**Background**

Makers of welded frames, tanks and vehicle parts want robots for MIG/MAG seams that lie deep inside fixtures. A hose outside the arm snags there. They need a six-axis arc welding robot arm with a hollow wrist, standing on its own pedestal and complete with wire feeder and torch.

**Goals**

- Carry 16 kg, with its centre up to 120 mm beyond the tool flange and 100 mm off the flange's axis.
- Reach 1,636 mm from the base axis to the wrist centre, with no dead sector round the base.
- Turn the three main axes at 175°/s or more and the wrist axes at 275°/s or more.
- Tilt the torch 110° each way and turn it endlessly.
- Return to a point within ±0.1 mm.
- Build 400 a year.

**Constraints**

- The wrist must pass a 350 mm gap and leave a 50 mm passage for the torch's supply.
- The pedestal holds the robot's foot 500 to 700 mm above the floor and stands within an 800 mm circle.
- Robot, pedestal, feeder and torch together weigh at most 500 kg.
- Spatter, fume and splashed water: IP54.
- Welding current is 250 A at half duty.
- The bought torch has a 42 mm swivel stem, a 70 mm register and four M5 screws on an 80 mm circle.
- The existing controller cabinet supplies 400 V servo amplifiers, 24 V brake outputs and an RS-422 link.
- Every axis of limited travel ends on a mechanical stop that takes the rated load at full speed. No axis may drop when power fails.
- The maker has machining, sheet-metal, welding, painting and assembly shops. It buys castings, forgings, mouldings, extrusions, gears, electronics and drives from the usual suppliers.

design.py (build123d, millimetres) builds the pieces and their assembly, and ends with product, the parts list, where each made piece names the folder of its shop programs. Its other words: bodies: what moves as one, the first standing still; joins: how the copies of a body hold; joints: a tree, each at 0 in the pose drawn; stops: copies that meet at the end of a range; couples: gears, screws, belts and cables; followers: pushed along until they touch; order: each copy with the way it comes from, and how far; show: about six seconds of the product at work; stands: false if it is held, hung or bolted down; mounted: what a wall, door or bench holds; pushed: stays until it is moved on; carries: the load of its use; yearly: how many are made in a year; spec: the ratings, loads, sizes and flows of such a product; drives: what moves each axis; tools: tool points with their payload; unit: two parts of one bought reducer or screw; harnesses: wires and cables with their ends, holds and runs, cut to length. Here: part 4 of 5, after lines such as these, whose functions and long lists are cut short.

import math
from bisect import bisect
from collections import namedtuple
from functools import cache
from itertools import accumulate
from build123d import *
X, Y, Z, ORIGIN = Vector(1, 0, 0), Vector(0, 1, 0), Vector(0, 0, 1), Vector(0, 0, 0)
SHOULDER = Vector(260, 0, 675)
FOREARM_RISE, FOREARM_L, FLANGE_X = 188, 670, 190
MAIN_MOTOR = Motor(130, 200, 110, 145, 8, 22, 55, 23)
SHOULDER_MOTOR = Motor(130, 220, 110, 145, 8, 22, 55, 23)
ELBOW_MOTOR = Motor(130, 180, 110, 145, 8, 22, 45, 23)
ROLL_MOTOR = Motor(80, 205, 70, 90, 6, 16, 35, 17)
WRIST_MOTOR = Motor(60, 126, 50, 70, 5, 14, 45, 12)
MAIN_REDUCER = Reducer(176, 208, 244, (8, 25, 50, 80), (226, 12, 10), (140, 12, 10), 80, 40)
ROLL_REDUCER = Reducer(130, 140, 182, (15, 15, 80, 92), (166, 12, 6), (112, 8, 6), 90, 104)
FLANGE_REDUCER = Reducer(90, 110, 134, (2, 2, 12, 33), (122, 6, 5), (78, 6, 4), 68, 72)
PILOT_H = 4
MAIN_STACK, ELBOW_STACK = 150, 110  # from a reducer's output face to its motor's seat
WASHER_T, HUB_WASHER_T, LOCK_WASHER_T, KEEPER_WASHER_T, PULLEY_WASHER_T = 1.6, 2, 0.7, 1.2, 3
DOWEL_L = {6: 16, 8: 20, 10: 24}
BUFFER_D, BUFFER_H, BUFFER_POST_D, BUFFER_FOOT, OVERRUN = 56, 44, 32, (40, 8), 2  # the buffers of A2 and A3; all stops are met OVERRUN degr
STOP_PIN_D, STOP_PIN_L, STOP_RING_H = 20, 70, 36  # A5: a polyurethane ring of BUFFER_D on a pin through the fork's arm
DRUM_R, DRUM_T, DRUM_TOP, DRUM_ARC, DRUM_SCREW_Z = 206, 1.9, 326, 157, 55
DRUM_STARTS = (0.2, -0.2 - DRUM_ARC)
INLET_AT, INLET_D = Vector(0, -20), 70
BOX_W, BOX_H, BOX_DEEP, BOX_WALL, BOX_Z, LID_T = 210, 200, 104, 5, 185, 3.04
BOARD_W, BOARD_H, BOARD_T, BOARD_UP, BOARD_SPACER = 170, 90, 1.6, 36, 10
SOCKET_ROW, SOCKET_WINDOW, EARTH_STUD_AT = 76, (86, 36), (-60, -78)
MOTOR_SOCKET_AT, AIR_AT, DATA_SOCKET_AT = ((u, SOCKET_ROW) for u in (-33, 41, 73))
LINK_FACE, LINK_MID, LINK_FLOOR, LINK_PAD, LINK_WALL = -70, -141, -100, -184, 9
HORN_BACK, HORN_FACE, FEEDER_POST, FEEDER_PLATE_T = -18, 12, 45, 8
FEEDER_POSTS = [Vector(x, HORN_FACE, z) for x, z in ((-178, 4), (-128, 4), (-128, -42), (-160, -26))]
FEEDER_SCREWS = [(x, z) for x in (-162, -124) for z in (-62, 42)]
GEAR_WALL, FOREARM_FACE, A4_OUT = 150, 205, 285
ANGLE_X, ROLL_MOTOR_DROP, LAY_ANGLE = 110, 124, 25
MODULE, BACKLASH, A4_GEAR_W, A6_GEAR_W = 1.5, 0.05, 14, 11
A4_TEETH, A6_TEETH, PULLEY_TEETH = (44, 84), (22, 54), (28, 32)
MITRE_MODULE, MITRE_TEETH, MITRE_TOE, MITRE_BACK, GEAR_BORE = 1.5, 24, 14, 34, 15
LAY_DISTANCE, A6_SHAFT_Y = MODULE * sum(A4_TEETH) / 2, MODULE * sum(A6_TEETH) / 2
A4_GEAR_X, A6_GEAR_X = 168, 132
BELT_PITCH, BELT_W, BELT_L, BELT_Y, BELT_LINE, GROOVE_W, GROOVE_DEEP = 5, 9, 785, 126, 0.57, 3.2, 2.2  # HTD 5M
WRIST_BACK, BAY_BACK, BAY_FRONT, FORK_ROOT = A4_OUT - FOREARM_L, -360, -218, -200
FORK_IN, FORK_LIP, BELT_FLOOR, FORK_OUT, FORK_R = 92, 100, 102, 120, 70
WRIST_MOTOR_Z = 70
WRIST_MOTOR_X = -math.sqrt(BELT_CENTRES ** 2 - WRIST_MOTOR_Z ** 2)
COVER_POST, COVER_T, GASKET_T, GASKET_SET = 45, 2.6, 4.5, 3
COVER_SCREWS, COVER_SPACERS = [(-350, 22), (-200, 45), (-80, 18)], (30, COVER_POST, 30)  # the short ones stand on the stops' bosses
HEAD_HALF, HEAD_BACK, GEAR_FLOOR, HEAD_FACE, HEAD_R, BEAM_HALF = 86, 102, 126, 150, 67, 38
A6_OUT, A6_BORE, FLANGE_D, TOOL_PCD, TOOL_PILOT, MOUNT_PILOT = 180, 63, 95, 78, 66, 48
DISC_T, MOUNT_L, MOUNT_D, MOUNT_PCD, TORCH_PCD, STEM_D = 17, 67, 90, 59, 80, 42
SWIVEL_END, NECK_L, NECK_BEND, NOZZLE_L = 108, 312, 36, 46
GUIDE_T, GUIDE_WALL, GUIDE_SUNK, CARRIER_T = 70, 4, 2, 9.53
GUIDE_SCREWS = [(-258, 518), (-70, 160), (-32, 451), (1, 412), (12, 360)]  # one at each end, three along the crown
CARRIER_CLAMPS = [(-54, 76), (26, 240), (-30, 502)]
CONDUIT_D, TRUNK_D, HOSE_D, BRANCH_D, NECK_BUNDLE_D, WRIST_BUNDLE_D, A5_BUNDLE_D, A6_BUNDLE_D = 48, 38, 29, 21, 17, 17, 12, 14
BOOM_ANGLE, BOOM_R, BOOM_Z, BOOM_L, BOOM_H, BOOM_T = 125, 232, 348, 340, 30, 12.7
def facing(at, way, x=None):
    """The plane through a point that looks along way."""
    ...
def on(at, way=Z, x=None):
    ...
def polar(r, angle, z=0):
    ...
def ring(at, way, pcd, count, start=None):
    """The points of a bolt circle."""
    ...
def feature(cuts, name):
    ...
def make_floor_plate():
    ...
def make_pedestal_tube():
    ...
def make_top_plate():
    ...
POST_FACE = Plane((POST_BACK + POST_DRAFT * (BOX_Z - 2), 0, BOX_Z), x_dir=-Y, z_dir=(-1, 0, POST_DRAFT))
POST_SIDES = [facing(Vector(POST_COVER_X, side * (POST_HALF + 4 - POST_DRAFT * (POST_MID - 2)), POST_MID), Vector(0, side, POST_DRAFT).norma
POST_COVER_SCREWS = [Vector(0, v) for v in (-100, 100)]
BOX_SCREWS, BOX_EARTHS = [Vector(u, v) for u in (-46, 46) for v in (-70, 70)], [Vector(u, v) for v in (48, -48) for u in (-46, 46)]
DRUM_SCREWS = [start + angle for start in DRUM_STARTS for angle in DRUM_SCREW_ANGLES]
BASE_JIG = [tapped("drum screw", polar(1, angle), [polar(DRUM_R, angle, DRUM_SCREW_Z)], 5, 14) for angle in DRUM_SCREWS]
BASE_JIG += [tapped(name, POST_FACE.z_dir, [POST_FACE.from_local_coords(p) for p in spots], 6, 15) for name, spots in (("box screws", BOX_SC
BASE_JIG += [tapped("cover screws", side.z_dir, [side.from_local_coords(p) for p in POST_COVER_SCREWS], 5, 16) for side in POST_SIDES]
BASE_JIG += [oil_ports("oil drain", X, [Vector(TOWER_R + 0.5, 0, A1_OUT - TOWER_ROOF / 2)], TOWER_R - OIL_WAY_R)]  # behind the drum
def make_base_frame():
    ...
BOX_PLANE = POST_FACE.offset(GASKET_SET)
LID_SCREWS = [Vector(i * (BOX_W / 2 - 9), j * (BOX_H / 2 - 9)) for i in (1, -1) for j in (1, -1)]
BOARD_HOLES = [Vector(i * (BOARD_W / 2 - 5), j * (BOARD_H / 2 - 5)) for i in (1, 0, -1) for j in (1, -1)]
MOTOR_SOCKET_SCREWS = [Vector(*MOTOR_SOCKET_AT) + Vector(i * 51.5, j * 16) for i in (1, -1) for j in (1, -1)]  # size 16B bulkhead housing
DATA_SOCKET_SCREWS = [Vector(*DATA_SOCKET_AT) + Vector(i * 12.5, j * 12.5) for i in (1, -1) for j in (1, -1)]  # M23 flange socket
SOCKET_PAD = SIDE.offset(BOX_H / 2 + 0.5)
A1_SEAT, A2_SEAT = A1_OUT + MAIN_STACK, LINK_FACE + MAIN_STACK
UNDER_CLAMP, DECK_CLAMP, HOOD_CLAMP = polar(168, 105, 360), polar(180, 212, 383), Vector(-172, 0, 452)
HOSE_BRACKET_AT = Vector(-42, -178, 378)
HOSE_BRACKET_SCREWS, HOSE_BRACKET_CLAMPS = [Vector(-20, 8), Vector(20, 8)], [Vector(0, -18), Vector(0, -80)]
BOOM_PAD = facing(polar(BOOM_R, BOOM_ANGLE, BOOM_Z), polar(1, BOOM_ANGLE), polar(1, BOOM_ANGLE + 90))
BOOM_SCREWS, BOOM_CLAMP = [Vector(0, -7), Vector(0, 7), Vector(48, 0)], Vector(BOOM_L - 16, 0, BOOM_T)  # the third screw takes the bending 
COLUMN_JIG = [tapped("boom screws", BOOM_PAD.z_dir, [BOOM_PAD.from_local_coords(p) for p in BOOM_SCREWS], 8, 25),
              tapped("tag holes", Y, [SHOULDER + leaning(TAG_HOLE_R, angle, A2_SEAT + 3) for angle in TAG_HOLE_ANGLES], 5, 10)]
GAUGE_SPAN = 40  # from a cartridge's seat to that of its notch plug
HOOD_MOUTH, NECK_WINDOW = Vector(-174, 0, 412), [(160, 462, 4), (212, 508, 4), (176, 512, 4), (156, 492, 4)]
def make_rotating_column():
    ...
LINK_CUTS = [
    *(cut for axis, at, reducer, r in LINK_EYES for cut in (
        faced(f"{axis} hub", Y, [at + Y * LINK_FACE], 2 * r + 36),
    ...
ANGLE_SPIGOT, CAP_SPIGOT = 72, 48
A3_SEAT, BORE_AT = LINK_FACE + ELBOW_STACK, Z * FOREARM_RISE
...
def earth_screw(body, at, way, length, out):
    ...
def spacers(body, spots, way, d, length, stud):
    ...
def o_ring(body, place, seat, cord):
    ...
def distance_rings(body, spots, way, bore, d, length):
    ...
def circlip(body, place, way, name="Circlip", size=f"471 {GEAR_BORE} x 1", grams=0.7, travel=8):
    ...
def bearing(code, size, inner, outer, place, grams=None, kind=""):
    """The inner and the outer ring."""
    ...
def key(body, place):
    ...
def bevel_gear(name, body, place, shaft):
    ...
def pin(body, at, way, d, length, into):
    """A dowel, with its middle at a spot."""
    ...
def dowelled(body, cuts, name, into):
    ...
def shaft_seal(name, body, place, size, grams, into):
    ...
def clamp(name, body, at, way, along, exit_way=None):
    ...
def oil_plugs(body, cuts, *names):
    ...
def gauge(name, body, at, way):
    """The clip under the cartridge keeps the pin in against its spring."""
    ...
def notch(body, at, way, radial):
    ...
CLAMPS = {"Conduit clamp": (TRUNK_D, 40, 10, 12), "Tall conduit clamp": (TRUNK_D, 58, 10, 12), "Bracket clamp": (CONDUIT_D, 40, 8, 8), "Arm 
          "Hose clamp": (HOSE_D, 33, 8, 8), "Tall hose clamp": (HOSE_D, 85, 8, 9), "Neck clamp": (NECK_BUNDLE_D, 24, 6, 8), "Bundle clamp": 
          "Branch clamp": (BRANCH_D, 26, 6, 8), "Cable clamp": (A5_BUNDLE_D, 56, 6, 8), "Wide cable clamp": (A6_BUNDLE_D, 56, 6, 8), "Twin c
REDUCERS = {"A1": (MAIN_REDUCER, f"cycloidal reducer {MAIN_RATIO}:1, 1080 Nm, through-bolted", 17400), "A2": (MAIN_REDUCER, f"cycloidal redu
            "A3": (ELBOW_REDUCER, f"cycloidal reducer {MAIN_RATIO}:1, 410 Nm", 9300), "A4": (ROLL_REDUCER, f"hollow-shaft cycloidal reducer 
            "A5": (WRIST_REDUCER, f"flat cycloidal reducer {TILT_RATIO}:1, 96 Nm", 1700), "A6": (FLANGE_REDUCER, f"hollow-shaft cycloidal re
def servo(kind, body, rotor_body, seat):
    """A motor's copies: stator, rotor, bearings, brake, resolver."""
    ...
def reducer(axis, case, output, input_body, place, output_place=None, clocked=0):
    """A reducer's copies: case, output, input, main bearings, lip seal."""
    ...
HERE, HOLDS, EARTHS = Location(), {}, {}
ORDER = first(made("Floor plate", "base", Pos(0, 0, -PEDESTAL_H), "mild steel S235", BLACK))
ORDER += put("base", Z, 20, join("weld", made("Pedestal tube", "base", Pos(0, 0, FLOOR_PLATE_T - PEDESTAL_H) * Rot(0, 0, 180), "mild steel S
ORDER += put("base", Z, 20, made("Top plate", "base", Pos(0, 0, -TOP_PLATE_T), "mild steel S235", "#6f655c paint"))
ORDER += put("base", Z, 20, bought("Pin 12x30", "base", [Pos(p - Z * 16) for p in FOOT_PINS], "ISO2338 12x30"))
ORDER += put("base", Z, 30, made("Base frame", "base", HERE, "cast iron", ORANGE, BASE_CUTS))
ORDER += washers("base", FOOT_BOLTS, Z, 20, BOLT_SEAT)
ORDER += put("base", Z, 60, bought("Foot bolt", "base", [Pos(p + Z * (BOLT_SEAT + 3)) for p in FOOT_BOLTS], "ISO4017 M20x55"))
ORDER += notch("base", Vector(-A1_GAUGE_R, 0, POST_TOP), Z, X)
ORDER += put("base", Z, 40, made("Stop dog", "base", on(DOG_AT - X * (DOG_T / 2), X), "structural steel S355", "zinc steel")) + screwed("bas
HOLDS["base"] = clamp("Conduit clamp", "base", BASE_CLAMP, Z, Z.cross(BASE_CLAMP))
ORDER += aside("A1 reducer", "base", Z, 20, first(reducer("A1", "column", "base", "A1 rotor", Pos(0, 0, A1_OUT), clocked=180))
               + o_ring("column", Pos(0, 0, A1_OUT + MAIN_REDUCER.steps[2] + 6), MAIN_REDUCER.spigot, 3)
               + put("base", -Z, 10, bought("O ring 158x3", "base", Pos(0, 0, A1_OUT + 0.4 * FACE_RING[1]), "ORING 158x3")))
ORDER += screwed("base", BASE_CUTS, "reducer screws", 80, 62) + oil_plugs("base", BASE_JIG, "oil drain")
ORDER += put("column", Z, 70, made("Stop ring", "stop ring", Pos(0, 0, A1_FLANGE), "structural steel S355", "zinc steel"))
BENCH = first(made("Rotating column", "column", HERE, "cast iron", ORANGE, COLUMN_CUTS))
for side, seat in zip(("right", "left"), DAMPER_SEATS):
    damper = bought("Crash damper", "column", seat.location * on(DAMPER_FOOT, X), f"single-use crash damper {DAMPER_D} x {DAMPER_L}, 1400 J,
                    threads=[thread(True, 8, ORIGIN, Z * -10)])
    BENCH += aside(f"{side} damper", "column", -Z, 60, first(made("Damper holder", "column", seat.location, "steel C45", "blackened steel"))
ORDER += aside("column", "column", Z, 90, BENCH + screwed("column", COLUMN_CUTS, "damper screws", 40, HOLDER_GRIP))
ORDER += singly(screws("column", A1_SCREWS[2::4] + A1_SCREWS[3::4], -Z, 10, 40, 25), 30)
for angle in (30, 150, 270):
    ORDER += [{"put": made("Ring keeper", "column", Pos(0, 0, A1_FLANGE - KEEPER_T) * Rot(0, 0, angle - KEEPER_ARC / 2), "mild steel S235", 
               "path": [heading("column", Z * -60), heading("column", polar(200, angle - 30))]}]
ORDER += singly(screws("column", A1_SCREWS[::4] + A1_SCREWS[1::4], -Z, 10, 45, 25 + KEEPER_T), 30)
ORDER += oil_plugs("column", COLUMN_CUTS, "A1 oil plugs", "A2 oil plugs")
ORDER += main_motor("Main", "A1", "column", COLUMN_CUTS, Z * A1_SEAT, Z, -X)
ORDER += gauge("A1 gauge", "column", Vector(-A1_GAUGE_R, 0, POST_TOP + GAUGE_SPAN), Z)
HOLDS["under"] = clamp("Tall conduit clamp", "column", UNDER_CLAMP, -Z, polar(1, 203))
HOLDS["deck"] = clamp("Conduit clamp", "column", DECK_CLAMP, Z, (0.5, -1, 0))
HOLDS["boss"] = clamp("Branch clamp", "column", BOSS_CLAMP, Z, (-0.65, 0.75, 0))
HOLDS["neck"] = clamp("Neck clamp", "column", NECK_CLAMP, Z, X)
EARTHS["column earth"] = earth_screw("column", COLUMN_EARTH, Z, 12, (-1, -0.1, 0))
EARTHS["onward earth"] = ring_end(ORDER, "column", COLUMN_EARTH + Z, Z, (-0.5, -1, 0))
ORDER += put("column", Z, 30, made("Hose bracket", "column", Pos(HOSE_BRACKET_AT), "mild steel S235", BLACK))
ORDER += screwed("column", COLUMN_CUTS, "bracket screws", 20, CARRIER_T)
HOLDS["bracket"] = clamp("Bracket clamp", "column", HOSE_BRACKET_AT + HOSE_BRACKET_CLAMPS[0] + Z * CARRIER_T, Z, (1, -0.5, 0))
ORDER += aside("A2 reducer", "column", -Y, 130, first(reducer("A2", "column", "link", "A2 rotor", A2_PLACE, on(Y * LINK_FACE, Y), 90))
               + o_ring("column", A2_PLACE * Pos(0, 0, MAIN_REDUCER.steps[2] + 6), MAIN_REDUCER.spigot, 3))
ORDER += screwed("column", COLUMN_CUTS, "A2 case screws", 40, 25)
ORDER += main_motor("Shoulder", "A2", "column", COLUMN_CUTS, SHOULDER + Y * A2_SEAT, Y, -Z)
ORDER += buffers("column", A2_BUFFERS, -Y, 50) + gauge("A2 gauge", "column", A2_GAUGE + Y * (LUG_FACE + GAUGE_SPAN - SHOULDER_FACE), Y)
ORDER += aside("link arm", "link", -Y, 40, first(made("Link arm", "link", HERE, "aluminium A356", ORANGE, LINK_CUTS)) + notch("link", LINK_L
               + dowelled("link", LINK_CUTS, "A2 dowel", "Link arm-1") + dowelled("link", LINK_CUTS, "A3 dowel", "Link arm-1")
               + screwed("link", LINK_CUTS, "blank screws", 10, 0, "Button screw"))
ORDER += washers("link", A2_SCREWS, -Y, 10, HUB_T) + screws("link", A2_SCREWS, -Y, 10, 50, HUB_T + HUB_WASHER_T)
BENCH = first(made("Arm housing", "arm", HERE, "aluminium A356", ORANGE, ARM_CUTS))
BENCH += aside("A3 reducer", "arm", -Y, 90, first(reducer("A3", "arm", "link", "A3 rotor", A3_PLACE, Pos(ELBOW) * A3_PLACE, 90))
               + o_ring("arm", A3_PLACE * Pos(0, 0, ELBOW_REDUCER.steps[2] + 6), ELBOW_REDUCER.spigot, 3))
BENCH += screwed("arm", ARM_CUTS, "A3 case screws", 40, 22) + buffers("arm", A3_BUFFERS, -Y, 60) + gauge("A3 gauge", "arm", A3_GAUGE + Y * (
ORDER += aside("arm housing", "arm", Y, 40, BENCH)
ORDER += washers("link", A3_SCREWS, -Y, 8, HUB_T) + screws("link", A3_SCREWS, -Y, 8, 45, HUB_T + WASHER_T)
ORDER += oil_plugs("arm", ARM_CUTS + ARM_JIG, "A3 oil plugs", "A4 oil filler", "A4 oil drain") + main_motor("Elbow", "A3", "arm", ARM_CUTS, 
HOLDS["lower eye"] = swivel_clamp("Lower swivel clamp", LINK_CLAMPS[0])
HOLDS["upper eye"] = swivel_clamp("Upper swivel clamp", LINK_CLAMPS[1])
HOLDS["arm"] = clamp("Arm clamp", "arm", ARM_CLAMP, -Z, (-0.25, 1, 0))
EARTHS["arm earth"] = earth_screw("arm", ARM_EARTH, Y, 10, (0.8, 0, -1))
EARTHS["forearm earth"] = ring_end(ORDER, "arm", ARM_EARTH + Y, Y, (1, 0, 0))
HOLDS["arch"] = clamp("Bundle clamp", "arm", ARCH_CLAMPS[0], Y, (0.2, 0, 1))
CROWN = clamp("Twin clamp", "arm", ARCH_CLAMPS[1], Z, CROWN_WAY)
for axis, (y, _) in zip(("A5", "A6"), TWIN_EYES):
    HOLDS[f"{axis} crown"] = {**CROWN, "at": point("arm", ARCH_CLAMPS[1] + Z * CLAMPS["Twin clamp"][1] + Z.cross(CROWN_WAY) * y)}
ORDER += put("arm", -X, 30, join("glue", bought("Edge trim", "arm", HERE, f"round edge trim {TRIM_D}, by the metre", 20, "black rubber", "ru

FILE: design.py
# ---------------------------------------------------------------- A4: angle gear, spur stage, hollow reducer
LAY, BACKWARD, DOWNWARD = on(APEX, X), on(APEX, -X), on(APEX, -Z, X)
FRONT_BEARING, REAR_BEARING = (bearing("6202", (15, 35, 11), "A4 layshaft", "arm", LAY * Pos(0, 0, z)) for z in (33, -47))
LAYSHAFT_COPY = made("A4 layshaft", "A4 layshaft", LAY, "alloy steel 42CrMo4", "steel")
join("press", LAYSHAFT_COPY, FRONT_BEARING[0], REAR_BEARING[0])
BENCH = first(made("Angle housing", "arm", Pos(APEX), "aluminium A356", ORANGE))
BENCH += aside("layshaft", "arm", -X, 130, first(LAYSHAFT_COPY) + key("A4 layshaft", LAY * Pos(0, 0, -MITRE_KEY)) + put("arm", -X, 40, bevel_gear("Bevel wheel", "A4 layshaft", BACKWARD, LAYSHAFT_COPY))
               + distance_rings("A4 layshaft", [APEX - X * MITRE_BACK], -X, 15.2, 20, 2) + put("arm", -X, 20, sum(REAR_BEARING, [])) + put("arm", X, 50, sum(FRONT_BEARING, [])))
# The pinion is pressed on while the layshaft's other end still stands open, on the press's table, so no force goes through the balls.
BENCH += distance_rings("A4 layshaft", [APEX + X * 44], X, 15.2, 20, A4_PINION_Z - 44) + key("A4 layshaft", LAY * Pos(0, 0, A4_PINION_Z + A4_GEAR_W / 2))
BENCH += put("arm", X, 20, join("press", made("A4 pinion", "A4 layshaft", LAY * Pos(0, 0, A4_PINION_Z), "case-hardening steel 16MnCr5", "steel"), LAYSHAFT_COPY))
BENCH += circlip("A4 layshaft", LAY * Pos(0, 0, A4_PINION_END), X) + o_ring("arm", LAY * Pos(0, 0, ANGLE_FRONT + 1.4), ANGLE_SPIGOT + 3.2, 2)
BENCH += aside("angle cap", "arm", -X, 20, first(made("Angle cap", "arm", BACKWARD * Pos(0, 0, -ANGLE_BACK - 4), "aluminium 6061-T6", ORANGE))
               + o_ring("arm", LAY * Pos(0, 0, ANGLE_BACK + 1.4), CAP_SPIGOT + 3.2, 2))
BENCH += screws("arm", ring(APEX + X * ANGLE_BACK, X, CAP_PCD, 4), -X, 5, 22, 13)
# The input shaft's bearing, clamped on its shim, alone locates the bevel pinion; the mesh is set on the bench, before the motor goes on.
INPUT_BEARING = bearing("6204", (20, 47, 14), "A4 rotor", "arm", DOWNWARD * Pos(0, 0, INPUT_BEARING_Z), 106, "C2, with reduced clearance")
BENCH += put("arm", -Z, 100, bought("Shim ring", "arm", DOWNWARD * Pos(0, 0, INPUT_BEARING_Z - SHIM_T), f"shim ring DIN 988 37 x 47 x {SHIM_T}", 2.6))
BENCH += aside("A4 input shaft", "arm", -Z, 120, first(join("press", made("A4 input shaft", "A4 rotor", DOWNWARD, "alloy steel 42CrMo4", "steel"), INPUT_BEARING[0]))
               + put("arm", Z, 40, sum(INPUT_BEARING, [])) + put("arm", Z, 30, bevel_gear("Bevel pinion", "A4 rotor", DOWNWARD, ["A4 input shaft-1"]))
               + put("arm", X, 26, join("press", bought("Spring pin 3x24", "A4 rotor", on(APEX - Z * PINION_PIN - X * 12, X), "coiled spring pin ISO 8748 3 x 24", 1, material="spring steel"), ["A4 input shaft-1"])))
BENCH += put("arm", -Z, 90, made("A4 bearing tube", "arm", DOWNWARD, "aluminium 6061-T6", "aluminium")) + screws("arm", ring(APEX + TUBE_SEAT, Z, TUBE_PCD, 4), -Z, 4, 16, TUBE_GRIP)
ORDER += aside("angle gear", "arm", -X, 40, BENCH + oil_plugs("arm", [cut._replace(spots=[APEX + p for p in cut.spots]) for cut in ANGLE_JIG], "A4 oil level"))
ORDER += singly(washers("arm", ANGLE_SCREWS, X, 8, GEAR_WALL + ANGLE_GRIP), 20) + screws("arm", ANGLE_SCREWS, X, 8, 50, GEAR_WALL + ANGLE_GRIP + WASHER_T)
ROLL_PLACE = on(APEX + ROLL_SEAT, -Z, X)
ORDER += aside("A4 motor", "arm", -Z, 50, first(servo("Roll", "arm", "A4 rotor", ROLL_PLACE)) + o_ring("arm", ROLL_PLACE * Pos(0, 0, -3), ROLL_MOTOR.pilot, 2))
ORDER += singly(screws("arm", ring(APEX + ROLL_SEAT, Z, ROLL_MOTOR.pcd, 4), -Z, 6, 22, 10))
ORDER += put("arm", X, 60, shaft_seal("A4 shaft seal", "arm", on(BORE_AT + X * (GEAR_WALL + 10), -X), "85 x 100 x 7", 25, "Arm housing-1"))
A4_PLACE, A4_MESH = on(BORE_AT + X * A4_OUT, -X), LAY_ANGLE * sum(A4_TEETH) / A4_TEETH[1] + 180 / A4_TEETH[1]
BENCH = first(reducer("A4", "arm", "wrist", "A4 input", A4_PLACE, on(X * WRIST_BACK, -X), -A4_MESH)
              + bought("A4 reducer inner seal", "wrist", on(X * (WRIST_BACK - LINER_SEAL_Z - A4_SEAL[2]), X), REDUCERS["A4"][1], 25, "black rubber", "rubber FKM"))
BENCH += o_ring("arm", A4_PLACE * Pos(0, 0, ROLL_REDUCER.steps[2] + 6), ROLL_REDUCER.spigot, 3)
BENCH += put("arm", -X, 40, made("A4 gear", "A4 input", on(BORE_AT + X * A4_GEAR_X, X) * Rot(0, 0, A4_MESH), "case-hardening steel 16MnCr5", "steel"))
BENCH += screws("A4 input", ring(BORE_AT + X * A4_GEAR_X, X, A4_GEAR_PCD, 6, 30 + A4_MESH), -X, 4, 22)
for spot in feature(ARM_CUTS, "A4 case dowels").spots:
    ORDER += pin("arm", spot, X, CASE_DOWEL_D, DOWEL_L[CASE_DOWEL_D], "Arm housing-1")
ORDER += aside("A4 reducer", "arm", X, 70, BENCH)
TAB = facing(BORE_AT + X * (A4_OUT - ROLL_REDUCER.steps[0]), X)
A4_SCREWS = ring(TAB.origin, X, *ROLL_REDUCER.case_ring[:2], -75)
for spot in CASE_DOWELS:
    ORDER += pin("arm", TAB.from_local_coords(spot - Z * 2.5), X, CASE_DOWEL_D, DOWEL_L[CASE_DOWEL_D], "A4 reducer case-1")
ORDER += put("arm", X, 30, made("Stop tab", "arm", TAB.location, "alloy steel 42CrMo4", "blackened steel"))
ORDER += put("arm", X, 30, made("Gauge tab", "arm", TAB.location, "mild steel S235", "blackened steel", GAUGE_TAB_CUTS))
ORDER += screws("arm", A4_SCREWS[:4], X, 6, 85, TAB_T) + screws("arm", A4_SCREWS[4:], X, 6, 80)
ORDER += put("arm", X, 20, join("press", made("Stop pad", "arm", TAB.offset(TAB_T).location, "rubber", "black rubber"), ["Stop tab-1"]))  # polyurethane, 95 Shore A
ORDER += put("arm", -X, 10, bought("Lock nut", "arm", on(TAB.from_local_coords((A4_NOTCH.Y, A4_NOTCH.Z, 0)), -X), "ISO4032 M10"))
ORDER += gauge("A4 gauge", "arm", A4_NOTCH + BORE_AT + X * (FOREARM_L - GAUGE_SPAN), -X)

# ---------------------------------------------------------------- wrist body and head
ORDER += put("wrist", X, 150, made("Forearm liner", "wrist", on(X * (WRIST_BACK + PILOT_H - 140), X), "acetal (POM)", "black plastic"))
ORDER += aside("wrist body", "wrist", X, 30, first(made("Wrist body", "wrist", HERE, "aluminium A356", ORANGE, WRIST_CUTS))
               + notch("wrist", A4_NOTCH, -X, Vector(0, A4_NOTCH.Y, A4_NOTCH.Z)) + pin("wrist", A5_BUFFER + Y * (STOP_PIN_L / 2), -Y, STOP_PIN_D, STOP_PIN_L, "Wrist body-1")
               + put("wrist", -X, 30, join("press", made("Striker", "wrist", on(A4_STRIKER, -X), "alloy steel 42CrMo4", "blackened steel"), ["Wrist body-1"]))
               + dowelled("wrist", WRIST_CUTS, "A4 dowel", "Wrist body-1"))
WRIST_SCREWS = ring(X * BAY_BACK, X, *ROLL_REDUCER.out_ring[:2])
ORDER += [{"put": step["put"], "path": [heading("wrist", X * 65), heading("wrist", Z * 230)]} for step in singly(washers("wrist", WRIST_SCREWS, X, 6))]
ORDER += singly(screws("wrist", WRIST_SCREWS, X, 6, 35, WASHER_T), 25)
ORDER += put("wrist", Y, 45, join("press", bought("Stop sleeve 20", "wrist", on(Vector(A5_BUFFER.X, 1 - FORK_IN, 0), Y), f"polyurethane spring {BUFFER_D} x {STOP_PIN_D - 1}, 95 Shore A",
                                                  95, "black rubber", "rubber PU"), [f"Pin {STOP_PIN_D}x{STOP_PIN_L}-1"]))
ORDER += [{"put": join("press", bought("Hose grommet", "wrist", on(X * (BAY_FRONT - 0.1), X), f"edge grommet {HOSE_WAY_D}", 30, "black rubber", "rubber NBR"), ["Wrist body-1"]),
           "path": [heading("wrist", X * -30), heading("wrist", Z * 170)]}]
SHAFT, AHEAD = on(A6_SHAFT, X), on(ORIGIN, X)
SHAFT_BEARINGS = [bearing("6004", A6_BEARING, "A6 shaft", "head", SHAFT * Pos(0, 0, z)) for z in (A6_BEARING_X, GEAR_FLOOR - A6_BEARING[2])]
SHAFT_COPY = join("press", made("A6 shaft", "A6 shaft", SHAFT, "alloy steel 42CrMo4", "steel"), SHAFT_BEARINGS[0][0], SHAFT_BEARINGS[1][0])
BENCH = first(made("Tilting head", "head", HERE, "aluminium A356", ORANGE)) + oil_plugs("head", HEAD_JIG, "oil filler", "oil drain") + screwed("head", HEAD_JIG, "side plugs", 8, 0, "Set screw")
BENCH += put("head", Y, 10, join("glue", made("Notch insert", "head", on(A5_NOTCH - Y * INSERT_H, Y), "stainless steel 303", "stainless steel"), ["Tilting head-1"]))
BENCH += put("head", X, 50, made("Swivel bush", "head", AHEAD, "acetal (POM)", "black plastic"))
BENCH += put("head", X, 50, join("glue", made("Head liner", "head", AHEAD, "aluminium 6061-T6", "aluminium"), ["Tilting head-1"]))
# Both gears are pressed on the A6 shaft before it is housed, so no force goes through the balls.
BENCH += aside("A6 shaft", "head", X, 140, first(SHAFT_COPY) + put("head", -X, 40, sum(SHAFT_BEARINGS[0], []))
               + put("head", X, 100, made("A6 bearing tube", "head", SHAFT * Pos(0, 0, A6_BEARING_X + A6_BEARING[2]), "aluminium 6061-T6", "aluminium"))
               + put("head", X, 40, sum(SHAFT_BEARINGS[1], []))
               + key("A6 shaft", SHAFT * Pos(0, 0, MITRE_KEY)) + key("A6 shaft", SHAFT * Pos(0, 0, A6_GEAR_X + A6_GEAR_W / 2)) + put("head", -X, 30, bevel_gear("Mitre gear", "A6 shaft", SHAFT, SHAFT_COPY))
               + circlip("A6 shaft", SHAFT * Pos(0, 0, MITRE_TOE - 1), -X)
               + put("head", X, 20, join("press", made("A6 pinion", "A6 shaft", SHAFT * Pos(0, 0, A6_GEAR_X), "case-hardening steel 16MnCr5", "steel"), SHAFT_COPY))
               + circlip("A6 shaft", SHAFT * Pos(0, 0, A6_PINION_END), X))
BENCH += end_washers("Keeper washer", "head", KEEPERS, X, 15, KEEPER_WASHER_T, 10)
BENCH += put("head", X, 10, made("Flange housing", "head", AHEAD, "aluminium 6061-T6", ORANGE))
A6_PLACE, A6_MESH = on(X * A6_OUT, -X), 180 / A6_GEAR.teeth
BENCH += aside("A6 reducer", "head", X, 60, first(reducer("A6", "head", "flange", "A6 gear", A6_PLACE, clocked=-A6_MESH)
                                                 + bought("A6 reducer inner seal", "flange", A6_PLACE * Pos(0, 0, LINER_SEAL_Z + 5) * Rot(180, 0, 0), REDUCERS["A6"][1], 8, "black rubber", "rubber FKM"))
               + o_ring("head", A6_PLACE * Pos(0, 0, FLANGE_REDUCER.steps[2] + 6), FLANGE_REDUCER.spigot, 3)
               + put("head", -X, 20, join("press", made("A6 gear", "A6 gear", AHEAD * Pos(0, 0, A6_GEAR_X) * Rot(0, 0, A6_MESH), "case-hardening steel 16MnCr5", "steel"), ["A6 reducer input-1"])))
BENCH += put("head", X, 25, made("Clamp ring", "head", AHEAD, "aluminium 6061-T6", ORANGE)) + screwed("head", HEAD_CUTS, "housing screws", 45, CLAMP_END - HEAD_FACE)
BENCH += put("head", X, 15, made("Hollow flange", "flange", AHEAD, "alloy steel 42CrMo4", "steel")) + pin("flange", Vector(A6_OUT + 5, TOOL_PCD / 2, 0), X, 5, 20, "Hollow flange-1")
BENCH += screws("flange", [(AHEAD * Pos(p)).position for p in FLANGE_SCREWS], X, 4, 12)
ORDER += aside("head", "head", X, 160, BENCH)
ORDER += put("wrist", -Y, 45, reducer("A5", "wrist", "head", "A5 input", on(Y * -HEAD_HALF, -Y)))
ORDER += screwed("head", HEAD_CUTS, "A5 screws", 40, 27) + screwed("wrist", WRIST_CUTS, "case screws", 25, 16)
# The A5 reducer locates the head; the bearing opposite is clipped on the trunnion and floats in the fork, behind a seal that keeps fume and spatter out.
LEFT = on(ORIGIN, Y)
ORDER += put("wrist", Y, 40, shaft_seal("Fork seal", "wrist", LEFT * Pos(0, 0, FORK_IN + 0.4), "75 x 90 x 7", 22, "Wrist body-1"))
FORK_BEARING = bearing("61814", (70, 90, 10), "head", "wrist", LEFT * Pos(0, 0, FORK_BEARING_Y), 140, "2RS, sealed and greased for life")
INPUT_BEARINGS = [bearing("6003", (17, 35, 10), "A6 input", "head", LEFT * Pos(0, 0, y)) for y in INPUT_BEARINGS_Y]
INPUT_COPY = join("press", made("A6 input shaft", "A6 input", LEFT, "alloy steel 42CrMo4", "steel"), INPUT_BEARINGS[0][0], INPUT_BEARINGS[1][0])
BENCH = first(join("press", made("Trunnion", "head", LEFT, "alloy steel 42CrMo4", "steel"), FORK_BEARING[0])) + put("head", Y, 30, sum(FORK_BEARING, []))
BENCH += circlip("head", LEFT * Pos(0, 0, FORK_BEARING_Y + 10), Y, "Trunnion circlip", "471 70 x 2.5", 22, 20)
BENCH += aside("A6 input shaft", "head", -Y, 70, first(INPUT_COPY) + put("head", -Y, 40, sum(INPUT_BEARINGS[0], [])) + put("head", Y, 40, sum(INPUT_BEARINGS[1], []))
               + key("A6 input", LEFT * Pos(0, 0, A6_SHAFT_Y + MITRE_KEY)))
BENCH += circlip("head", LEFT * Pos(0, 0, INPUT_BEARINGS_Y[0] - 1.5), -Y, "Bore circlip", "472 35 x 1.5", 3.5, 30)
BENCH += put("head", Y, 30, shaft_seal("A6 shaft seal", "head", LEFT * Pos(0, 0, PULLEY_IN - 8), "17 x 30 x 7", 6, "Trunnion-1"))
BENCH += put("head", -Y, 30, bevel_gear("Mitre gear", "A6 input", on(A6_SHAFT, Y), INPUT_COPY))
BENCH += circlip("A6 input", LEFT * Pos(0, 0, A6_SHAFT_Y + MITRE_TOE - 1), -Y) + o_ring("head", LEFT * Pos(0, 0, HEAD_HALF - 1.4), 48 + 3.2, 2)
ORDER += aside("trunnion", "head", Y, 60, BENCH) + screwed("head", HEAD_CUTS, "trunnion screws", 40, TRUNNION_FACE - HEAD_HALF)
ORDER += gauge("A5 gauge", "wrist", A5_GAUGE, Y)


def belt_drive(axis, side):
    """One fork arm's motor, pulleys, belt and cover."""
    way, seat = Y * side, fork_point(side, WRIST_MOTOR_X, FORK_IN, WRIST_MOTOR_Z)
    axle, face = seat - way * FORK_IN, on(way * FORK_OUT, way)
    steps = [{"put": servo("Wrist", "wrist", f"{axis} rotor", on(seat, -way)), "path": [heading("wrist", way * -45), heading("wrist", Z * (-90 * side))]}]
    steps += screws("wrist", ring(seat, Y, WRIST_MOTOR.pcd, 4), way, 5, 18, BELT_FLOOR - FORK_IN)
    steps += key(f"{axis} input", on(way * PULLEY_KEY, way))
    for name, body, at, teeth in zip(("Motor pulley", "Reducer pulley"), (f"{axis} rotor", f"{axis} input"), (axle, ORIGIN), PULLEY_TEETH):
        steps += put("wrist", way, 30, bought(name, body, on(at, way), f"flanged pulley HTD {teeth}-5M-{BELT_W}, bored and keywayed", 200, "blackened steel"))
        steps += end_washers("Pulley washer", body, [at + way * PULLEY_OUT], way, 20, PULLEY_WASHER_T, 12)
    steps += [{"put": bought("Belt", "wrist", on(way * BELT_Y, way, axle), f"toothed belt HTD {BELT_L}-5M-{BELT_W}", 28, "black rubber", "rubber CR"), "in_place": "wound"}]  # an endless belt, slipped over the pulleys and tightened by the motor's slots
    steps += screws("wrist", WRIST_JIG[side < 0].spots[1:], way, 6, 8, 0, "Set screw")
    for post, length in zip(spacer_seats(side), COVER_SPACERS):
        steps += spacers("wrist", [post], way, 6, length, 10)
    steps += put("wrist", way, 30, made("Cover gasket", "wrist", face, "foam", "black rubber"))
    steps += put("wrist", way, 30, made("Drive cover", "wrist", face * Pos(0, 0, GASKET_SET), "ABS", "#38393c plastic"))
    tops = [fork_point(side, x, BELT_FLOOR + COVER_POST, z) for x, z in COVER_SCREWS]
    steps += distance_rings("wrist", tops, way, 6.2, 8, COVER_T) + washers("wrist", tops, way, 6, COVER_T)
    return steps + screws("wrist", tops, way, 6, 12, COVER_T + WASHER_T, "Button screw")


for axis, side, name in (("A5", -1, "Cable clamp"), ("A6", 1, "Wide cable clamp")):
    HOLDS[axis] = clamp(name, "wrist", Vector(BAY_CLAMP_X, side * (FORK_IN - 5), 0), Y * -side, X, Z * -side)
    ORDER += belt_drive(axis, side) + screws("wrist", WRIST_JIG[2 + (side < 0)].spots, Z * side, 10, 10, 0, "Set screw")
EARTHS["wrist earth"] = earth_screw("wrist", WRIST_GATE, Z, 12, (1, 0.6, 0))

# ---------------------------------------------------------------- connector box and drum
REAR, INLET, LID = POST_FACE.z_dir, POST_FACE.from_local_coords(INLET_AT), BOX_PLANE.offset(BOX_DEEP + GASKET_SET)
BOX_FLOOR, SOCKETS, DOWN = BOX_PLANE.offset(BOX_WALL), Plane(BOX_PLANE.location * SOCKET_PAD.location), -BOX_PLANE.y_dir
ORDER += put("base", REAR, 20, made("Box gasket", "base", POST_FACE.location, "foam", "black rubber"))
ORDER += distance_rings("base", [POST_FACE.from_local_coords(p) for p in BOX_SCREWS + BOX_EARTHS], REAR, 6.4, 12, GASKET_SET)
ORDER += put("base", REAR, 20, made("Connector box", "base", BOX_PLANE.location, "aluminium A356", "#303335 paint"))
ORDER += screwed("base", BASE_JIG, "box screws", 16, BOX_WALL + GASKET_SET)
ORDER += put("base", REAR, 130, bought("Conduit gland", "base", BOX_FLOOR.location * Pos(INLET_AT), f"split EMC gland {TRUNK_D}, whose brushes bear on each cable's bared screen", 260, "nickel", "aluminium"))
HOLDS["inlet"] = {"by": "Conduit gland-1", "at": point("base", INLET - REAR), "along": heading("base", -REAR)}
EARTH_BAR_AT = Y * BOX_EARTHS[0].Y
ORDER += put("base", REAR, 110, bought("Earth bar", "base", BOX_FLOOR.location * Pos(EARTH_BAR_AT), "earth bar with 7 screw terminals", 60, "brass", "brass"))
EARTHS["base earth"], _, BOX_BOND, SOCKET_BOND = (earth_screw("base", BOX_FLOOR.from_local_coords(p + Z * t), REAR, 22, out)
                                                  for p, t, out in zip(BOX_EARTHS, [EARTH_BAR_T] * 2 + [GLAND_T] * 2, [(0, 0.3, -1)] * 2 + [(0, 1, 1), (0, 1, -1)]))
ORDER += put("base", DOWN, 12, bought("Motor socket", "base", SOCKETS.location * Pos(*MOTOR_SOCKET_AT), "heavy-duty bulkhead socket 16B, 40 poles and earth, 500 V 16 A", 320, "grey paint", "aluminium"))
ORDER += put("base", DOWN, 12, bought("Data socket", "base", SOCKETS.location * Pos(*DATA_SOCKET_AT), "M23 flange socket, 12 poles", 45, "nickel", "brass"))
ORDER += singly(screws("base", [SOCKETS.from_local_coords(p) for p in MOTOR_SOCKET_SCREWS + DATA_SOCKET_SCREWS], DOWN, 3, 10, 4), 24)
ORDER += put("base", DOWN, 20, bought("Air coupling", "base", SOCKETS.location * Pos(*AIR_AT), "screw-in air coupling M10", 34, "nickel", "brass", threads=[thread(True, 10, ORIGIN, Z * -16)]))
BOARD_POSTS = [LID.from_local_coords(p + Y * BOARD_UP) for p in BOARD_HOLES]
BENCH = first(made("Connector plate", "base", LID.location, "aluminium 5052-H32", "#303335 paint")) + spacers("base", BOARD_POSTS, -REAR, 3, BOARD_SPACER, 3)
BENCH += put("base", -REAR, 10, made("Resolver board", "base", on(LID.from_local_coords((0, BOARD_UP, -BOARD_SPACER)), -REAR), "FR4", "green plastic"))
BENCH += screws("base", BOARD_POSTS, -REAR, 3, 6, BOARD_SPACER + BOARD_T)
BENCH += earthing("base", LID.from_local_coords(EARTH_STUD_AT), -REAR, 20)  # its end is the stud for the cabinet's protective conductor
LID_BOND = ring_end(BENCH, "base", LID.from_local_coords(EARTH_STUD_AT), -REAR, (0, 1, 0.4))
BENCH += put("base", REAR, 20, bought("Earth nut", "base", LID.location * Pos(*EARTH_STUD_AT, LID_T), "ISO4032 M6"))
ORDER += put("base", REAR, 20, made("Lid gasket", "base", BOX_PLANE.offset(BOX_DEEP).location, "foam", "black rubber"))
ORDER += distance_rings("base", [BOX_PLANE.from_local_coords(p + Z * BOX_DEEP) for p in LID_SCREWS], REAR, 5.3, 10, GASKET_SET)
ORDER += aside("connector plate", "base", REAR, 30, BENCH)
ORDER += screws("base", [LID.from_local_coords(p) for p in LID_SCREWS], REAR, 5, 16, LID_T)
for side in POST_SIDES:
    ORDER += put("base", side.z_dir, 20, made("Post cover", "base", side.location, "steel DC01", BLACK))
    ORDER += screws("base", [side.from_local_coords(p) for p in POST_COVER_SCREWS], side.z_dir, 5, 10, DRUM_T, "Button screw")
for start in DRUM_STARTS:
    ORDER += put("base", polar(1, start + DRUM_ARC / 2), 150, made("Drum shell", "base", Rot(0, 0, start), "steel DC01", BLACK))

for angle in DRUM_SCREWS:
    ORDER += screws("base", [polar(DRUM_R, angle, DRUM_SCREW_Z)], polar(1, angle), 5, 10, DRUM_T, "Button screw")

# ---------------------------------------------------------------- welding equipment
CARRIER_FACE = LINK_PAD - 4 - CARRIER_T
GUIDE_SPOTS = [Vector(x, CARRIER_FACE, z) for x, z in GUIDE_SCREWS]
ORDER += put("link", -Y, 20, made("Guide carrier", "link", on(Y * (LINK_PAD - 4), -Y), "aluminium 6061-T6", "#55565a paint"))
ORDER += screwed("link", LINK_CUTS, "carrier screws", 22, CARRIER_T)
ORDER += put("link", -Y, 20, made("Hose guide", "link", on(Y * (CARRIER_FACE - GUIDE_T / 2), -Y), "HDPE", "#e8404a plastic"))
ORDER += put("link", -Y, 75, made("Guide sleeve", "link", [on(p, -Y) for p in GUIDE_SPOTS], "aluminium 6061-T6", "aluminium"))
ORDER += washers("link", GUIDE_SPOTS, -Y, 8, GUIDE_T - GUIDE_SUNK)
ORDER += screws("link", GUIDE_SPOTS, -Y, 8, 80, GUIDE_T - GUIDE_SUNK + WASHER_T, "Button screw")
HOLDS["hood"] = clamp("Hose clamp", "column", HOOD_CLAMP, Z, (-0.5, 1, 0))
ORDER += put("column", BOOM_PAD.z_dir, 30, made("Hose boom", "column", BOOM_PAD.location, "structural steel S355", BLACK)) + screwed("column", COLUMN_JIG, "boom screws", 25, BOOM_T)
HOLDS["boom"] = clamp("Hose clamp", "column", BOOM_PAD.from_local_coords(BOOM_CLAMP), BOOM_PAD.z_dir, Z - BOOM_PAD.x_dir * 0.5)
HOLDS["outrigger"] = clamp("Hose clamp", "column", HOSE_BRACKET_AT + HOSE_BRACKET_CLAMPS[1] + Z * CARRIER_T, Z, (1, -0.5, 0))
for k, ((x, z), along) in enumerate(zip(CARRIER_CLAMPS, ((0.3, 0, 1), (0.38, 0, 1), (-1, 0, 0.45)))):
    HOLDS[f"guide {k + 1}"] = clamp("Hose clamp" if k else "Tall hose clamp", "link", Vector(x, CARRIER_FACE, z), -Y, along)
FEEDER_SPOTS = [Vector(x, FEEDER_Y, z) for x, z in FEEDER_SCREWS]
BENCH = first(made("Feeder plate", "arm", on(Y * FEEDER_Y, -Y), "acetal (POM)", "black plastic"))
BENCH += put("arm", -Y, 10, bought("Feeder post", "arm", [on(p, Y) for p in FEEDER_POSTS], f"hexagon spacer M6 x {FEEDER_POST}, tapped at both ends", 25, "zinc steel",
                                   threads=[thread(False, 6, ORIGIN, Z * 15), thread(False, 6, Z * FEEDER_POST, Z * (FEEDER_POST - 15))]))
BENCH += washers("arm", FEEDER_POSTS, Y, 6, FEEDER_POST + FEEDER_PLATE_T) + screws("arm", FEEDER_POSTS, Y, 6, 20, FEEDER_POST + FEEDER_PLATE_T + WASHER_T)
BENCH += put("arm", Y, 20, bought("Wire feeder", "arm", HERE, "robot wire feeder 42 V 100 W, with gas and air valves", 3800, "#c9ced2 paint", "aluminium", threads=[thread(False, 6, p, p + Y * 12) for p in FEEDER_SPOTS]))
BENCH += washers("arm", FEEDER_SPOTS, -Y, 6, FEEDER_PLATE_T) + screws("arm", FEEDER_SPOTS, -Y, 6, 20, FEEDER_PLATE_T + WASHER_T)
ORDER += aside("feeder", "arm", Y, 20, BENCH) + screws("arm", FEEDER_POSTS, -Y, 6, 40, HORN_FACE - HORN_BACK)
BENCH = first(made("Insulating disc", "flange", AHEAD, "phenolic laminate", "#b8ab98 plastic"))
BENCH += put("flange", -X, 25, bought("Threaded bush", "flange", [AHEAD * on(p, -Z) for p in NUT_SEATS], "flanged, knurled press-in bush M5, 9 x 12, steel", 5, "zinc steel",
                                      threads=[thread(False, 5, Z * DISC_NUT.flange_t, Z * (BUSH_NIP - DISC_NUT.length))]))
join("press", ["Insulating disc-1"], *([copy] for copy in BENCH[-1]["put"]))
ORDER += aside("insulating disc", "flange", X, 10, BENCH)
ORDER += put("flange", X, 25, bought("Compression sleeve", "flange", [AHEAD * Pos(p) for p in SLEEVE_SEATS], "flanged compression limiter for M5, 8 x 6, steel", 2, "zinc steel"))
ORDER += screws("flange", [(AHEAD * Pos(p)).position for p in SLEEVE_SEATS], X, 5, 16, DISC_SLEEVE.flange_t)
ORDER += aside("torch mount", "flange", X, 15, first(made("Torch mount", "flange", AHEAD, "aluminium 6061-T6", "aluminium")) + pin("flange", (AHEAD * Pos(MOUNT_PIN)).position, -X, 5, 12, "Torch mount-1"))
ORDER += screws("flange", [(AHEAD * Pos(p)).position for p in MOUNT_SCREWS], X, 5, 16, 6)
TORCH = "push-pull MIG/MAG robot torch 250 A with endless swivel"
ORDER += put("flange", X, 175, bought("Torch swivel", "head", HERE, TORCH, 450, "brass", "brass") + bought("Torch collar", "flange", HERE, TORCH, 650, "#2a2a2e paint", "aluminium")
             + bought("Torch body", "flange", HERE, TORCH, 700, "#b9ab9a paint", "aluminium") + bought("Torch drive", "flange", HERE, TORCH, 350, "#45464a paint")
             + bought("Torch neck", "flange", HERE, TORCH, 260, "#3b3a42 paint", "brass") + bought("Gas nozzle", "flange", on(NECK_END + NOZZLE_WAY * 22, NOZZLE_WAY), TORCH, 80, "copper", "copper"))
ORDER += singly(screws("flange", ring(X * MOUNT_END, X, TORCH_PCD, 4), X, 5, 22, 12))

# ================================================================ wiring
# The controller stands in its own cabinet, and holds the six servo amplifiers, the brake outputs and the stop circuit, which cuts both.
#   400 V from the amplifiers, by the motor socket and one screened cable a motor: A1 5 A, A2 6.3 A, A3 3.2 A, A4 2 A, A5 and A6 1.2 A
#   24 V from the brake outputs, in the same cables: A1 to A3 0.7 A, A4 0.5 A, A5 and A6 0.3 A; the brakes close without it
#   24 V 0.4 A and RS-422, by the data socket, to the resolver board; screened pairs from it to each resolver and temperature sensor
#   from the welding source, by the supply hose: 250 A at half duty, gas, wire, 42 V 2.5 A for the feeder's motor, 42 V 1 A for the torch's,
#   and a control cable for the gas and air valves and both motors' tachos; the torch hose takes the torch's share on
#   6 bar air to blow out the torch; from the earth stud a protective conductor bonds lid, motor socket, base, column, arm and wrist
# The amplifiers limit and fuse the motor currents; the board has its own 0.5 A fuse.
# All screens are earthed in the gland and in the motors' plug shells; the resolver cables' drain wires also end on the board.
# Only in the box do the motor cables go on as single wires; from the gland to each motor's plug, jacket and screen are unbroken.
MOTOR_SEATS = {"A1": ("Main motor stator-1", "column", MAIN_MOTOR, facing(Z * A1_SEAT, Z, -X)),
               "A2": ("Shoulder motor stator-1", "column", SHOULDER_MOTOR, facing(SHOULDER + Y * A2_SEAT, Y, -Z)),
               "A3": ("Elbow motor stator-1", "arm", ELBOW_MOTOR, facing(Y * A3_SEAT, Y, -Z)),
               "A4": ("Roll motor stator-1", "arm", ROLL_MOTOR, Plane(ROLL_PLACE)),
               "A5": ("Wrist motor stator-1", "wrist", WRIST_MOTOR, facing(fork_point(-1, WRIST_MOTOR_X, FORK_IN, WRIST_MOTOR_Z), Y)),
               "A6": ("Wrist motor stator-2", "wrist", WRIST_MOTOR, facing(fork_point(1, WRIST_MOTOR_X, FORK_IN, WRIST_MOTOR_Z), -Y))}
MOTOR_CABLES = {"A1": (1.5, 5, 0.7), "A2": (1.5, 6.3, 0.7), "A3": (1.5, 3.2, 0.7), "A4": (1, 2, 0.5), "A5": (0.5, 1.2, 0.3), "A6": (0.5, 1.2, 0.3)}  # mm2, motor and brake amps
PLUGS = {23: ("M23 12", "M23 6"), 17: ("M17 9", "M17 6"), 12: ("M12 12", "M12 power 6")}
POWER_PINS = {23: ("1", "2", "6", "4", "5", "PE"), 17: ("1", "2", "3", "4", "5", "PE"), 12: ("1", "2", "3", "4", "5", "PE")}  # U, V, W, brake + and -, and the leading earth contact
CORE_COLOURS = ("white", "brown", "green", "yellow", "grey", "pink", "blue", "red")
ENDS = {"motor socket": {"on": "Motor socket-1", "by": "ferrule", "pitch": 1.5, "at": point("base", SOCKETS.from_local_coords((*MOTOR_SOCKET_AT, -8))),
                         "out": heading("base", -DOWN), "row": [0, 1, 0]},
        "air in": {"on": "Air coupling-1", "by": "fitting", "at": point("base", SOCKETS.from_local_coords((*AIR_AT, -16))), "out": heading("base", -DOWN)},
        "air out": {"on": "Wire feeder-1", "by": "fitting", "at": point("arm", FEEDER_AIR), "out": heading("arm", -Z), "after": "Wire feeder-1"},
        "earth bar": {"on": "Earth bar-1", "by": "ferrule", "pitch": EARTH_BAR_PITCH, "at": point("base", BOX_FLOOR.from_local_coords(EARTH_BAR_AT + Z * EARTH_BAR_H)),
                      "out": heading("base", REAR), "row": [0, 1, 0]},
        "gland": {"by": "strip", "body": "base", "at": point("base", INLET + REAR * 16), "along": heading("base", REAR)},
        **EARTHS}
AIR_HOSE = ("black PU hose 12x8", 12)
CABLES = [{"kind": AIR_HOSE[0], "d": AIR_HOSE[1], "from": "air in", "to": "air out"}]
WIRES = [["PE", f"{a} earth.1", f"{b} earth.1", "10 mm2 flex green-yellow"] for a, b in (("base", "column"), ("onward", "arm"), ("forearm", "wrist"))]
for k, (axis, (stator, body, motor, seat)) in enumerate(MOTOR_SEATS.items(), 1):
    for use, mouth, plug in zip(("resolver", "motor"), motor_sockets(motor), PLUGS[motor.socket]):
        ENDS[f"{axis} {use}"] = {"on": stator, "by": plug, "at": point(body, seat.from_local_coords(mouth)), "out": heading(body, -seat.z_dir), "row": heading(body, seat.x_dir),
                                 "keyed": "by its length and label"}
    ENDS[f"{axis} board"] = {"board": "Resolver board-1", "ref": f"J{k}"}
    (mm2, amps, brake), twisted = MOTOR_CABLES[axis], motor is WRIST_MOTOR
    power = [(f"U{k}", "black", amps), (f"V{k}", "brown", amps), (f"W{k}", "grey", amps), (f"BRAKE{k}+", "red", brake), (f"BRAKE{k}-", "blue", brake), (f"PE{k}", "green-yellow", 0)]
    cores = [[net, str(6 * k - 5 + i), pin, colour, load] for i, ((net, colour, load), pin) in enumerate(zip(power, POWER_PINS[motor.socket]))]
    for net, pole, pin, colour, load in cores:
        WIRES.append([net, f"earth bar.{k}" if pin == "PE" else f"motor socket.{pole}", f"gland.{pole}", f"{mm2} mm2 PTFE {colour}", load])
    CABLES.append({"kind": f"6x{mm2} screened robot cable", "from": "gland", "to": f"{axis} motor", "cores": cores})
    nets = ("EXC_P", "EXC_N", f"SIN_P{k}", f"SIN_N{k}", f"COS_P{k}", f"COS_N{k}", f"TEMP{k}", "GND")
    signals = [[net, str(pin), str(pin), colour, 0.03] for pin, (net, colour) in enumerate(zip(nets, CORE_COLOURS), 1)]
    # A wrist resolver has two thin cables, which bear 430 degrees a metre, in a plug with a twin seal.
    for drain, own in enumerate([signals[2:6], signals[:2] + signals[6:]] if twisted else [signals], 9):
        CABLES.append({"kind": f"{len(own)}x{0.14 if twisted else 0.25} screened robot cable", "from": f"{axis} board", "to": f"{axis} resolver",
                       "cores": [*own, ["SCREEN", str(drain), str(drain), "bare", 0]]})


def led(body, *points):
    return [point(body, p) for p in points]


def holds(*names):
    return {name: HOLDS[name] for name in names}


def covered(cover, *via):
    return {"via": list(via), "cover": cover}


def sleeved(*via):
    return covered("sleeve", *via)


def in_box(*points):
    return [point("base", BOX_PLANE.from_local_coords(p)) for p in points]


def motor_branch(axis, hold, power, signal, *points):
    via = [hold, power, *points, f"{axis} motor"]
    return sleeved(*via) if hold == axis else via, [hold, signal, *points, f"{axis} resolver"]


def hose_end(copy, body, at, out):
    return {"on": copy, "by": "screw", "pitch": 1, "at": point(body, at), "out": heading(body, out)}


def welding_lines(start, end, motors, controls, *more):
    pairs = [(motor + pole, colour, amps) for motor, amps in motors for pole, colour in (("+", "red"), ("-", "blue"))]
    return {"wires": [*(["WELD", f"{start}.{pin}", f"{end}.{pin}", "35 mm2 flex black", 88] for pin in (1, 2)),
                      *([net, f"{start}.{pin}", f"{end}.{pin}", f"0.75 mm2 flex {colour}", amps] for pin, (net, colour, amps) in enumerate(pairs, 3))],
            "cables": [*({"kind": kind, "d": d, "from": start, "to": end} for kind, d in (("black PU hose 10x8", 10), ("black wire liner hose", 14), *more)),
                       {"kind": f"{len(controls)}x0.25 screened robot cable", "from": start, "to": end,
                        "cores": [[net, str(pin), str(pin), colour, 0.5] for pin, (net, colour) in enumerate(zip(controls, CORE_COLOURS), 3 + len(pairs))]}]}


SUPPLY_HOLDS = ("boom", "hood", "outrigger", "guide 1", "guide 2", "guide 3")
TORCH_CONTROLS = ("CONTROL_24V", "CONTROL_0V", "PULL_TACHO")
HARNESSES = [
    {"name": "Robot harness", "after": "Earth bar-1", "ends": ENDS, "holds": holds(*(name for name in HOLDS if name not in SUPPLY_HOLDS)), "cables": CABLES, "wires": WIRES,
     "runs": [covered("braid", "motor socket", 125, *in_box((-25, -40, 74), (-6, -18, 52)), "gland"), ["earth bar", 110, "gland"],
              ["air in", 116, *in_box((25, -30, 64)), "gland"], ["base earth", 150, *in_box((-52, 12, 22), (-30, -14, 52)), "gland"],
              *([f"{axis} board", 280, *in_box((30 * side, 62, 52), (68 * side, 55, 48), (55 * side, 12, 50)), "gland"] for axis, side in zip(AXES, (1, 1, -1, 1, -1, -1))),
              ["gland", 17, "inlet"], ["deck", 102, "column earth"], ["bracket", 90, "onward earth"],
              covered("spiral", "inlet", 292, *led("base", (-172, 15, 152), (-128, 98, 105)), "base",
                      1040, *led("base", polar(168, 70, 85), polar(168, 15, 86), polar(168, -22, 110), polar(168, -40, 194), polar(168, -22, 280), polar(168, 15, 300), polar(168, 70, 302)), "under",
                      350, *led("column", (-116, 102, 330), (-160, 50, 385), HOOD_MOUTH), "deck", 155, "bracket"),
              covered("conduit 36", "bracket", 640, *led("column", (75, -258, 445), (195, -330, 525), (250, -355, 640), (240, -295, 720)), "lower eye"),
              sleeved("lower eye", 585, *led("link", (-12, -130, 160), (0, LINK_MID, 340), (-3, -140, 530)), "upper eye"),
              covered("conduit 36", "upper eye", 660, *led("link", (8, -285, 690), (75, -345, 735), (160, -300, 685), (188, -180, 605)), "arm"),
              sleeved("deck", 245, *led("column", (-95, -155, 455), (-35, -150, 480)), "boss"),
              *motor_branch("A1", "boss", 170, 145),
              sleeved("boss", 380, *led("column", (-100, -30, 478), (-102, 60, 472), (-60, 150, 425)), "neck"),
              *motor_branch("A2", "neck", 400, 370, *led("column", (110, 145, 440), (215, 122, 520))),
              *motor_branch("A3", "arm", 420, 440, *led("arm", (190, 25, 10), (180, 30, -80), (115, 38, -130), (40, 66, -112))),
              ["arm", 345, *led("arm", (190, 25, 10), (180, 30, -80), (115, 36, -124)), "arm earth"],
              ["arm", 610, *led("arm", (195, 27, 10), (190, 36, -90), (100, 60, -160), (-50, 90, -165)), "air out"],
              *motor_branch("A4", "arm", 185, 155),
              ["forearm earth", 465, *led("arm", (120, 10, -60), (175, 30, 0), (205, 100, 80), (198, 150, 150)), "arch"],
              sleeved("arm", 310, *led("arm", (195, 60, 62), (196, 145, 140)), "arch"),
              covered("braid", "arch", 400, *led("arm", (232, 118, 330), (222, 20, 372), (166, -30, 328)), "A5 crown"),
              covered("braid", "arch", 335, *led("arm", (215, 106, 312), (200, 26, 344), (160, -6, 316)), "A6 crown"),
              # From the crown to the wrist's bay the cables lie free in chafe-proof braid, because this length takes A4's twist.
              *(covered("braid", f"{axis} crown", 750, *led("arm", (-30, 42 + 9 * side, 305), (-100, 42 + 9 * side, 255), (-55, 12 + 9 * side, 208), (150, 23 * side, 200), (280, 25 * side, 190)), axis)
                for axis, side in (("A5", -1), ("A6", 1))),
              ["A6", 220, *led("wrist", (-285, 55, 40), (-310, 45, 100)), "wrist earth"],
              *motor_branch("A5", "A5", 222, 210, point("wrist", fork_point(-1, -268, 72, 28))),
              *motor_branch("A6", "A6", 222, 210, point("wrist", fork_point(1, -268, 72, 28)))]},

    {"name": "Data lead", "after": "Data socket-1",
     "ends": {"board": {"board": "Resolver board-1", "ref": "J7"},
              "socket": {"on": "Data socket-1", "by": "solder", "pitch": 2.5, "at": point("base", SOCKETS.from_local_coords((*DATA_SOCKET_AT, -8))), "out": heading("base", -DOWN), "row": [0, 1, 0]}},
     "runs": [{"via": ["board", 220, *in_box((80, -10, 30), (82, -50, 25), (78, -45, 62)), "socket"], "cover": "twisted"}],
     "wires": [[net, f"board.{pin}", f"socket.{pin}", f"AWG24 {colour}", 0.4 if pin < 3 else 0.02]
               for pin, (net, colour) in enumerate(zip(("+24V", "GND", "TX_P", "TX_N", "RX_P", "RX_N"), ("red", "black", "green", "yellow", "white", "brown")), 1)]},
    {"name": "Earth lead", "after": "Lid gasket-1", "runs": [["stud", 280, *in_box((-80, -40, 88), (-84, 20, 66), (-78, 0, 20)), "box"]],
     "ends": {"stud": LID_BOND, "box": BOX_BOND}, "wires": [["PE", "stud.1", "box.1", "10 mm2 flex green-yellow"]]},
    {"name": "Socket earth lead", "after": "Lid gasket-1", "runs": [["socket", 95, *in_box((8, -66, 50), (10, -80, 20)), "box"]],
     "ends": {"socket": {"on": "Motor socket-1", "by": "ferrule", "at": point("base", SOCKETS.from_local_coords(Vector(*MOTOR_SOCKET_AT, -8) + X * 38)), "out": heading("base", -DOWN)},
              "box": SOCKET_BOND},
     "wires": [["PE", "box.1", "socket.PE", "2.5 mm2 flex green-yellow"]]},
    # From the source's outlet the hose hangs in a loop to the boom, long enough to follow A1 round the pedestal either way.
    {"name": "Supply hose", "holds": holds(*SUPPLY_HOLDS),
     **welding_lines("source", "feeder", (("FEED", 2.5), ("PULL", 1)), (*TORCH_CONTROLS, "FEED_TACHO", "GAS_VALVE", "AIR_VALVE")),
     "ends": {"source": {"by": "open", "body": "base", "pitch": 1, "at": [-760, 0, 640], "out": [0, 0, -1]},
              "feeder": hose_end("Wire feeder-1", "arm", FEEDER_IN, -X)},
     "runs": [sleeved("source", 1720, [-780, 0, 250], [-620, 0, 50], [-460, 0, 300], "boom", 395, *led("column", (-340, 75, 470), (-230, 90, 490)), "hood",
                      385, *led("column", (-175, -130, 470), (-135, -220, 432)), "outrigger",
                      660, *led("column", (110, -285, 393), (228, -292, 395), (300, -293, 480), (272, -288, 596)), "guide 1", 195, "guide 2", 298, *led("link", (50, -230, 400)), "guide 3",
                      1045, *led("link", (-262, -230, 580), (-350, -160, 630), (-375, -20, 720), (-345, 90, 830), (-260, 105, 850)), "feeder")]},  # one long loop for the whole of A3
    # It slides in the wrist as A5 tilts, so it runs in a chafe-proof aramid braid, which is renewed.
    {"name": "Torch hose", **welding_lines("feeder", "torch", (("PULL", 1),), TORCH_CONTROLS, AIR_HOSE),
     "ends": {"feeder": hose_end("Wire feeder-1", "arm", FEEDER_OUT, FEEDER_OUT_WAY), "torch": hose_end("Torch swivel-1", "head", X * SWIVEL_END, -X)},
     "runs": [covered("braid", "feeder", 1010, *led("arm", (-95, 45, 170), (0, 5, 178), (240, 0, 176), (470, 0, 188), (630, 0, 175)), "torch")]}]


def copies(name, piece):
    return [place * piece for place in PLACES[name]]


if __name__ == "__main__":
    assembly = Compound(children=[
        *copies("Floor plate", make_floor_plate()),  # Floor plate
        *copies("Pedestal tube", make_pedestal_tube()),  # Pedestal tube
        *copies("Top plate", make_top_plate()),  # Top plate
        *copies("Pin 12x30", make_pin(12, 30)),  # Pin 12x30
        *copies("Base frame", make_base_frame()),  # Base frame
        *copies("Washer M20", make_sleeve(21, 37, 3)),  # Washer M20
        *copies("Foot bolt", make_foot_bolt()),  # Foot bolt
        *copies("Notch plug", make_notch_plug()),  # Notch plug
        *copies("Stop dog", make_stop_dog()),  # Stop dog
        *copies("Screw M8x35", make_screw(8, 35)),  # Screw M8x35
        *copies("Conduit clamp", make_clamp(*CLAMPS["Conduit clamp"])),  # Conduit clamp
        *copies("A1 reducer case", make_reducer_case(MAIN_REDUCER)),  # A1 reducer case
        *copies("A1 reducer output", make_reducer_output(MAIN_REDUCER, bolted_from=62)),  # A1 reducer output
        *copies("A1 reducer input", make_reducer_input(MAIN_REDUCER, MAIN_MOTOR, MAIN_STACK)),  # A1 reducer input
        *copies("A1 reducer bearing", make_reducer_bearing(MAIN_REDUCER)),  # A1 reducer bearing
        *copies("A1 reducer seal", make_reducer_seal(MAIN_REDUCER)),  # A1 reducer seal
        *copies("O ring 203x3", make_o_ring(203, 3)),  # O ring 203x3
        *copies("O ring 158x3", make_o_ring(158, 3)),  # O ring 158x3
        *copies("Screw M10x80", make_screw(10, 80)),  # Screw M10x80
        *copies("Oil plug", make_oil_plug()),  # Oil plug
        *copies("Stop ring", make_stop_ring()),  # Stop ring
        *copies("Rotating column", make_rotating_column()),  # Rotating column
        *copies("Crash damper", make_crash_damper()),  # Crash damper
        *copies("Damper holder", make_damper_holder()),  # Damper holder
        *copies("Buffer post", make_buffer_post()),  # Buffer post
        *copies("Stop sleeve M16", make_buffer_sleeve()),  # Stop sleeve M16
        *copies("Screw M16x50", make_screw(16, 50)),  # Screw M16x50
        *copies("Screw M10x40", make_screw(10, 40)),  # Screw M10x40
        *copies("Ring keeper", make_ring_keeper()),  # Ring keeper
        *copies("Screw M10x45", make_screw(10, 45)),  # Screw M10x45
        *copies("Main motor stator", make_motor_stator(MAIN_MOTOR)),  # Main motor stator
        *copies("Main motor rotor", make_motor_rotor(MAIN_MOTOR)),  # Main motor rotor
        *copies("Main motor bearing", make_motor_bearing(MAIN_MOTOR)),  # Main motor bearing
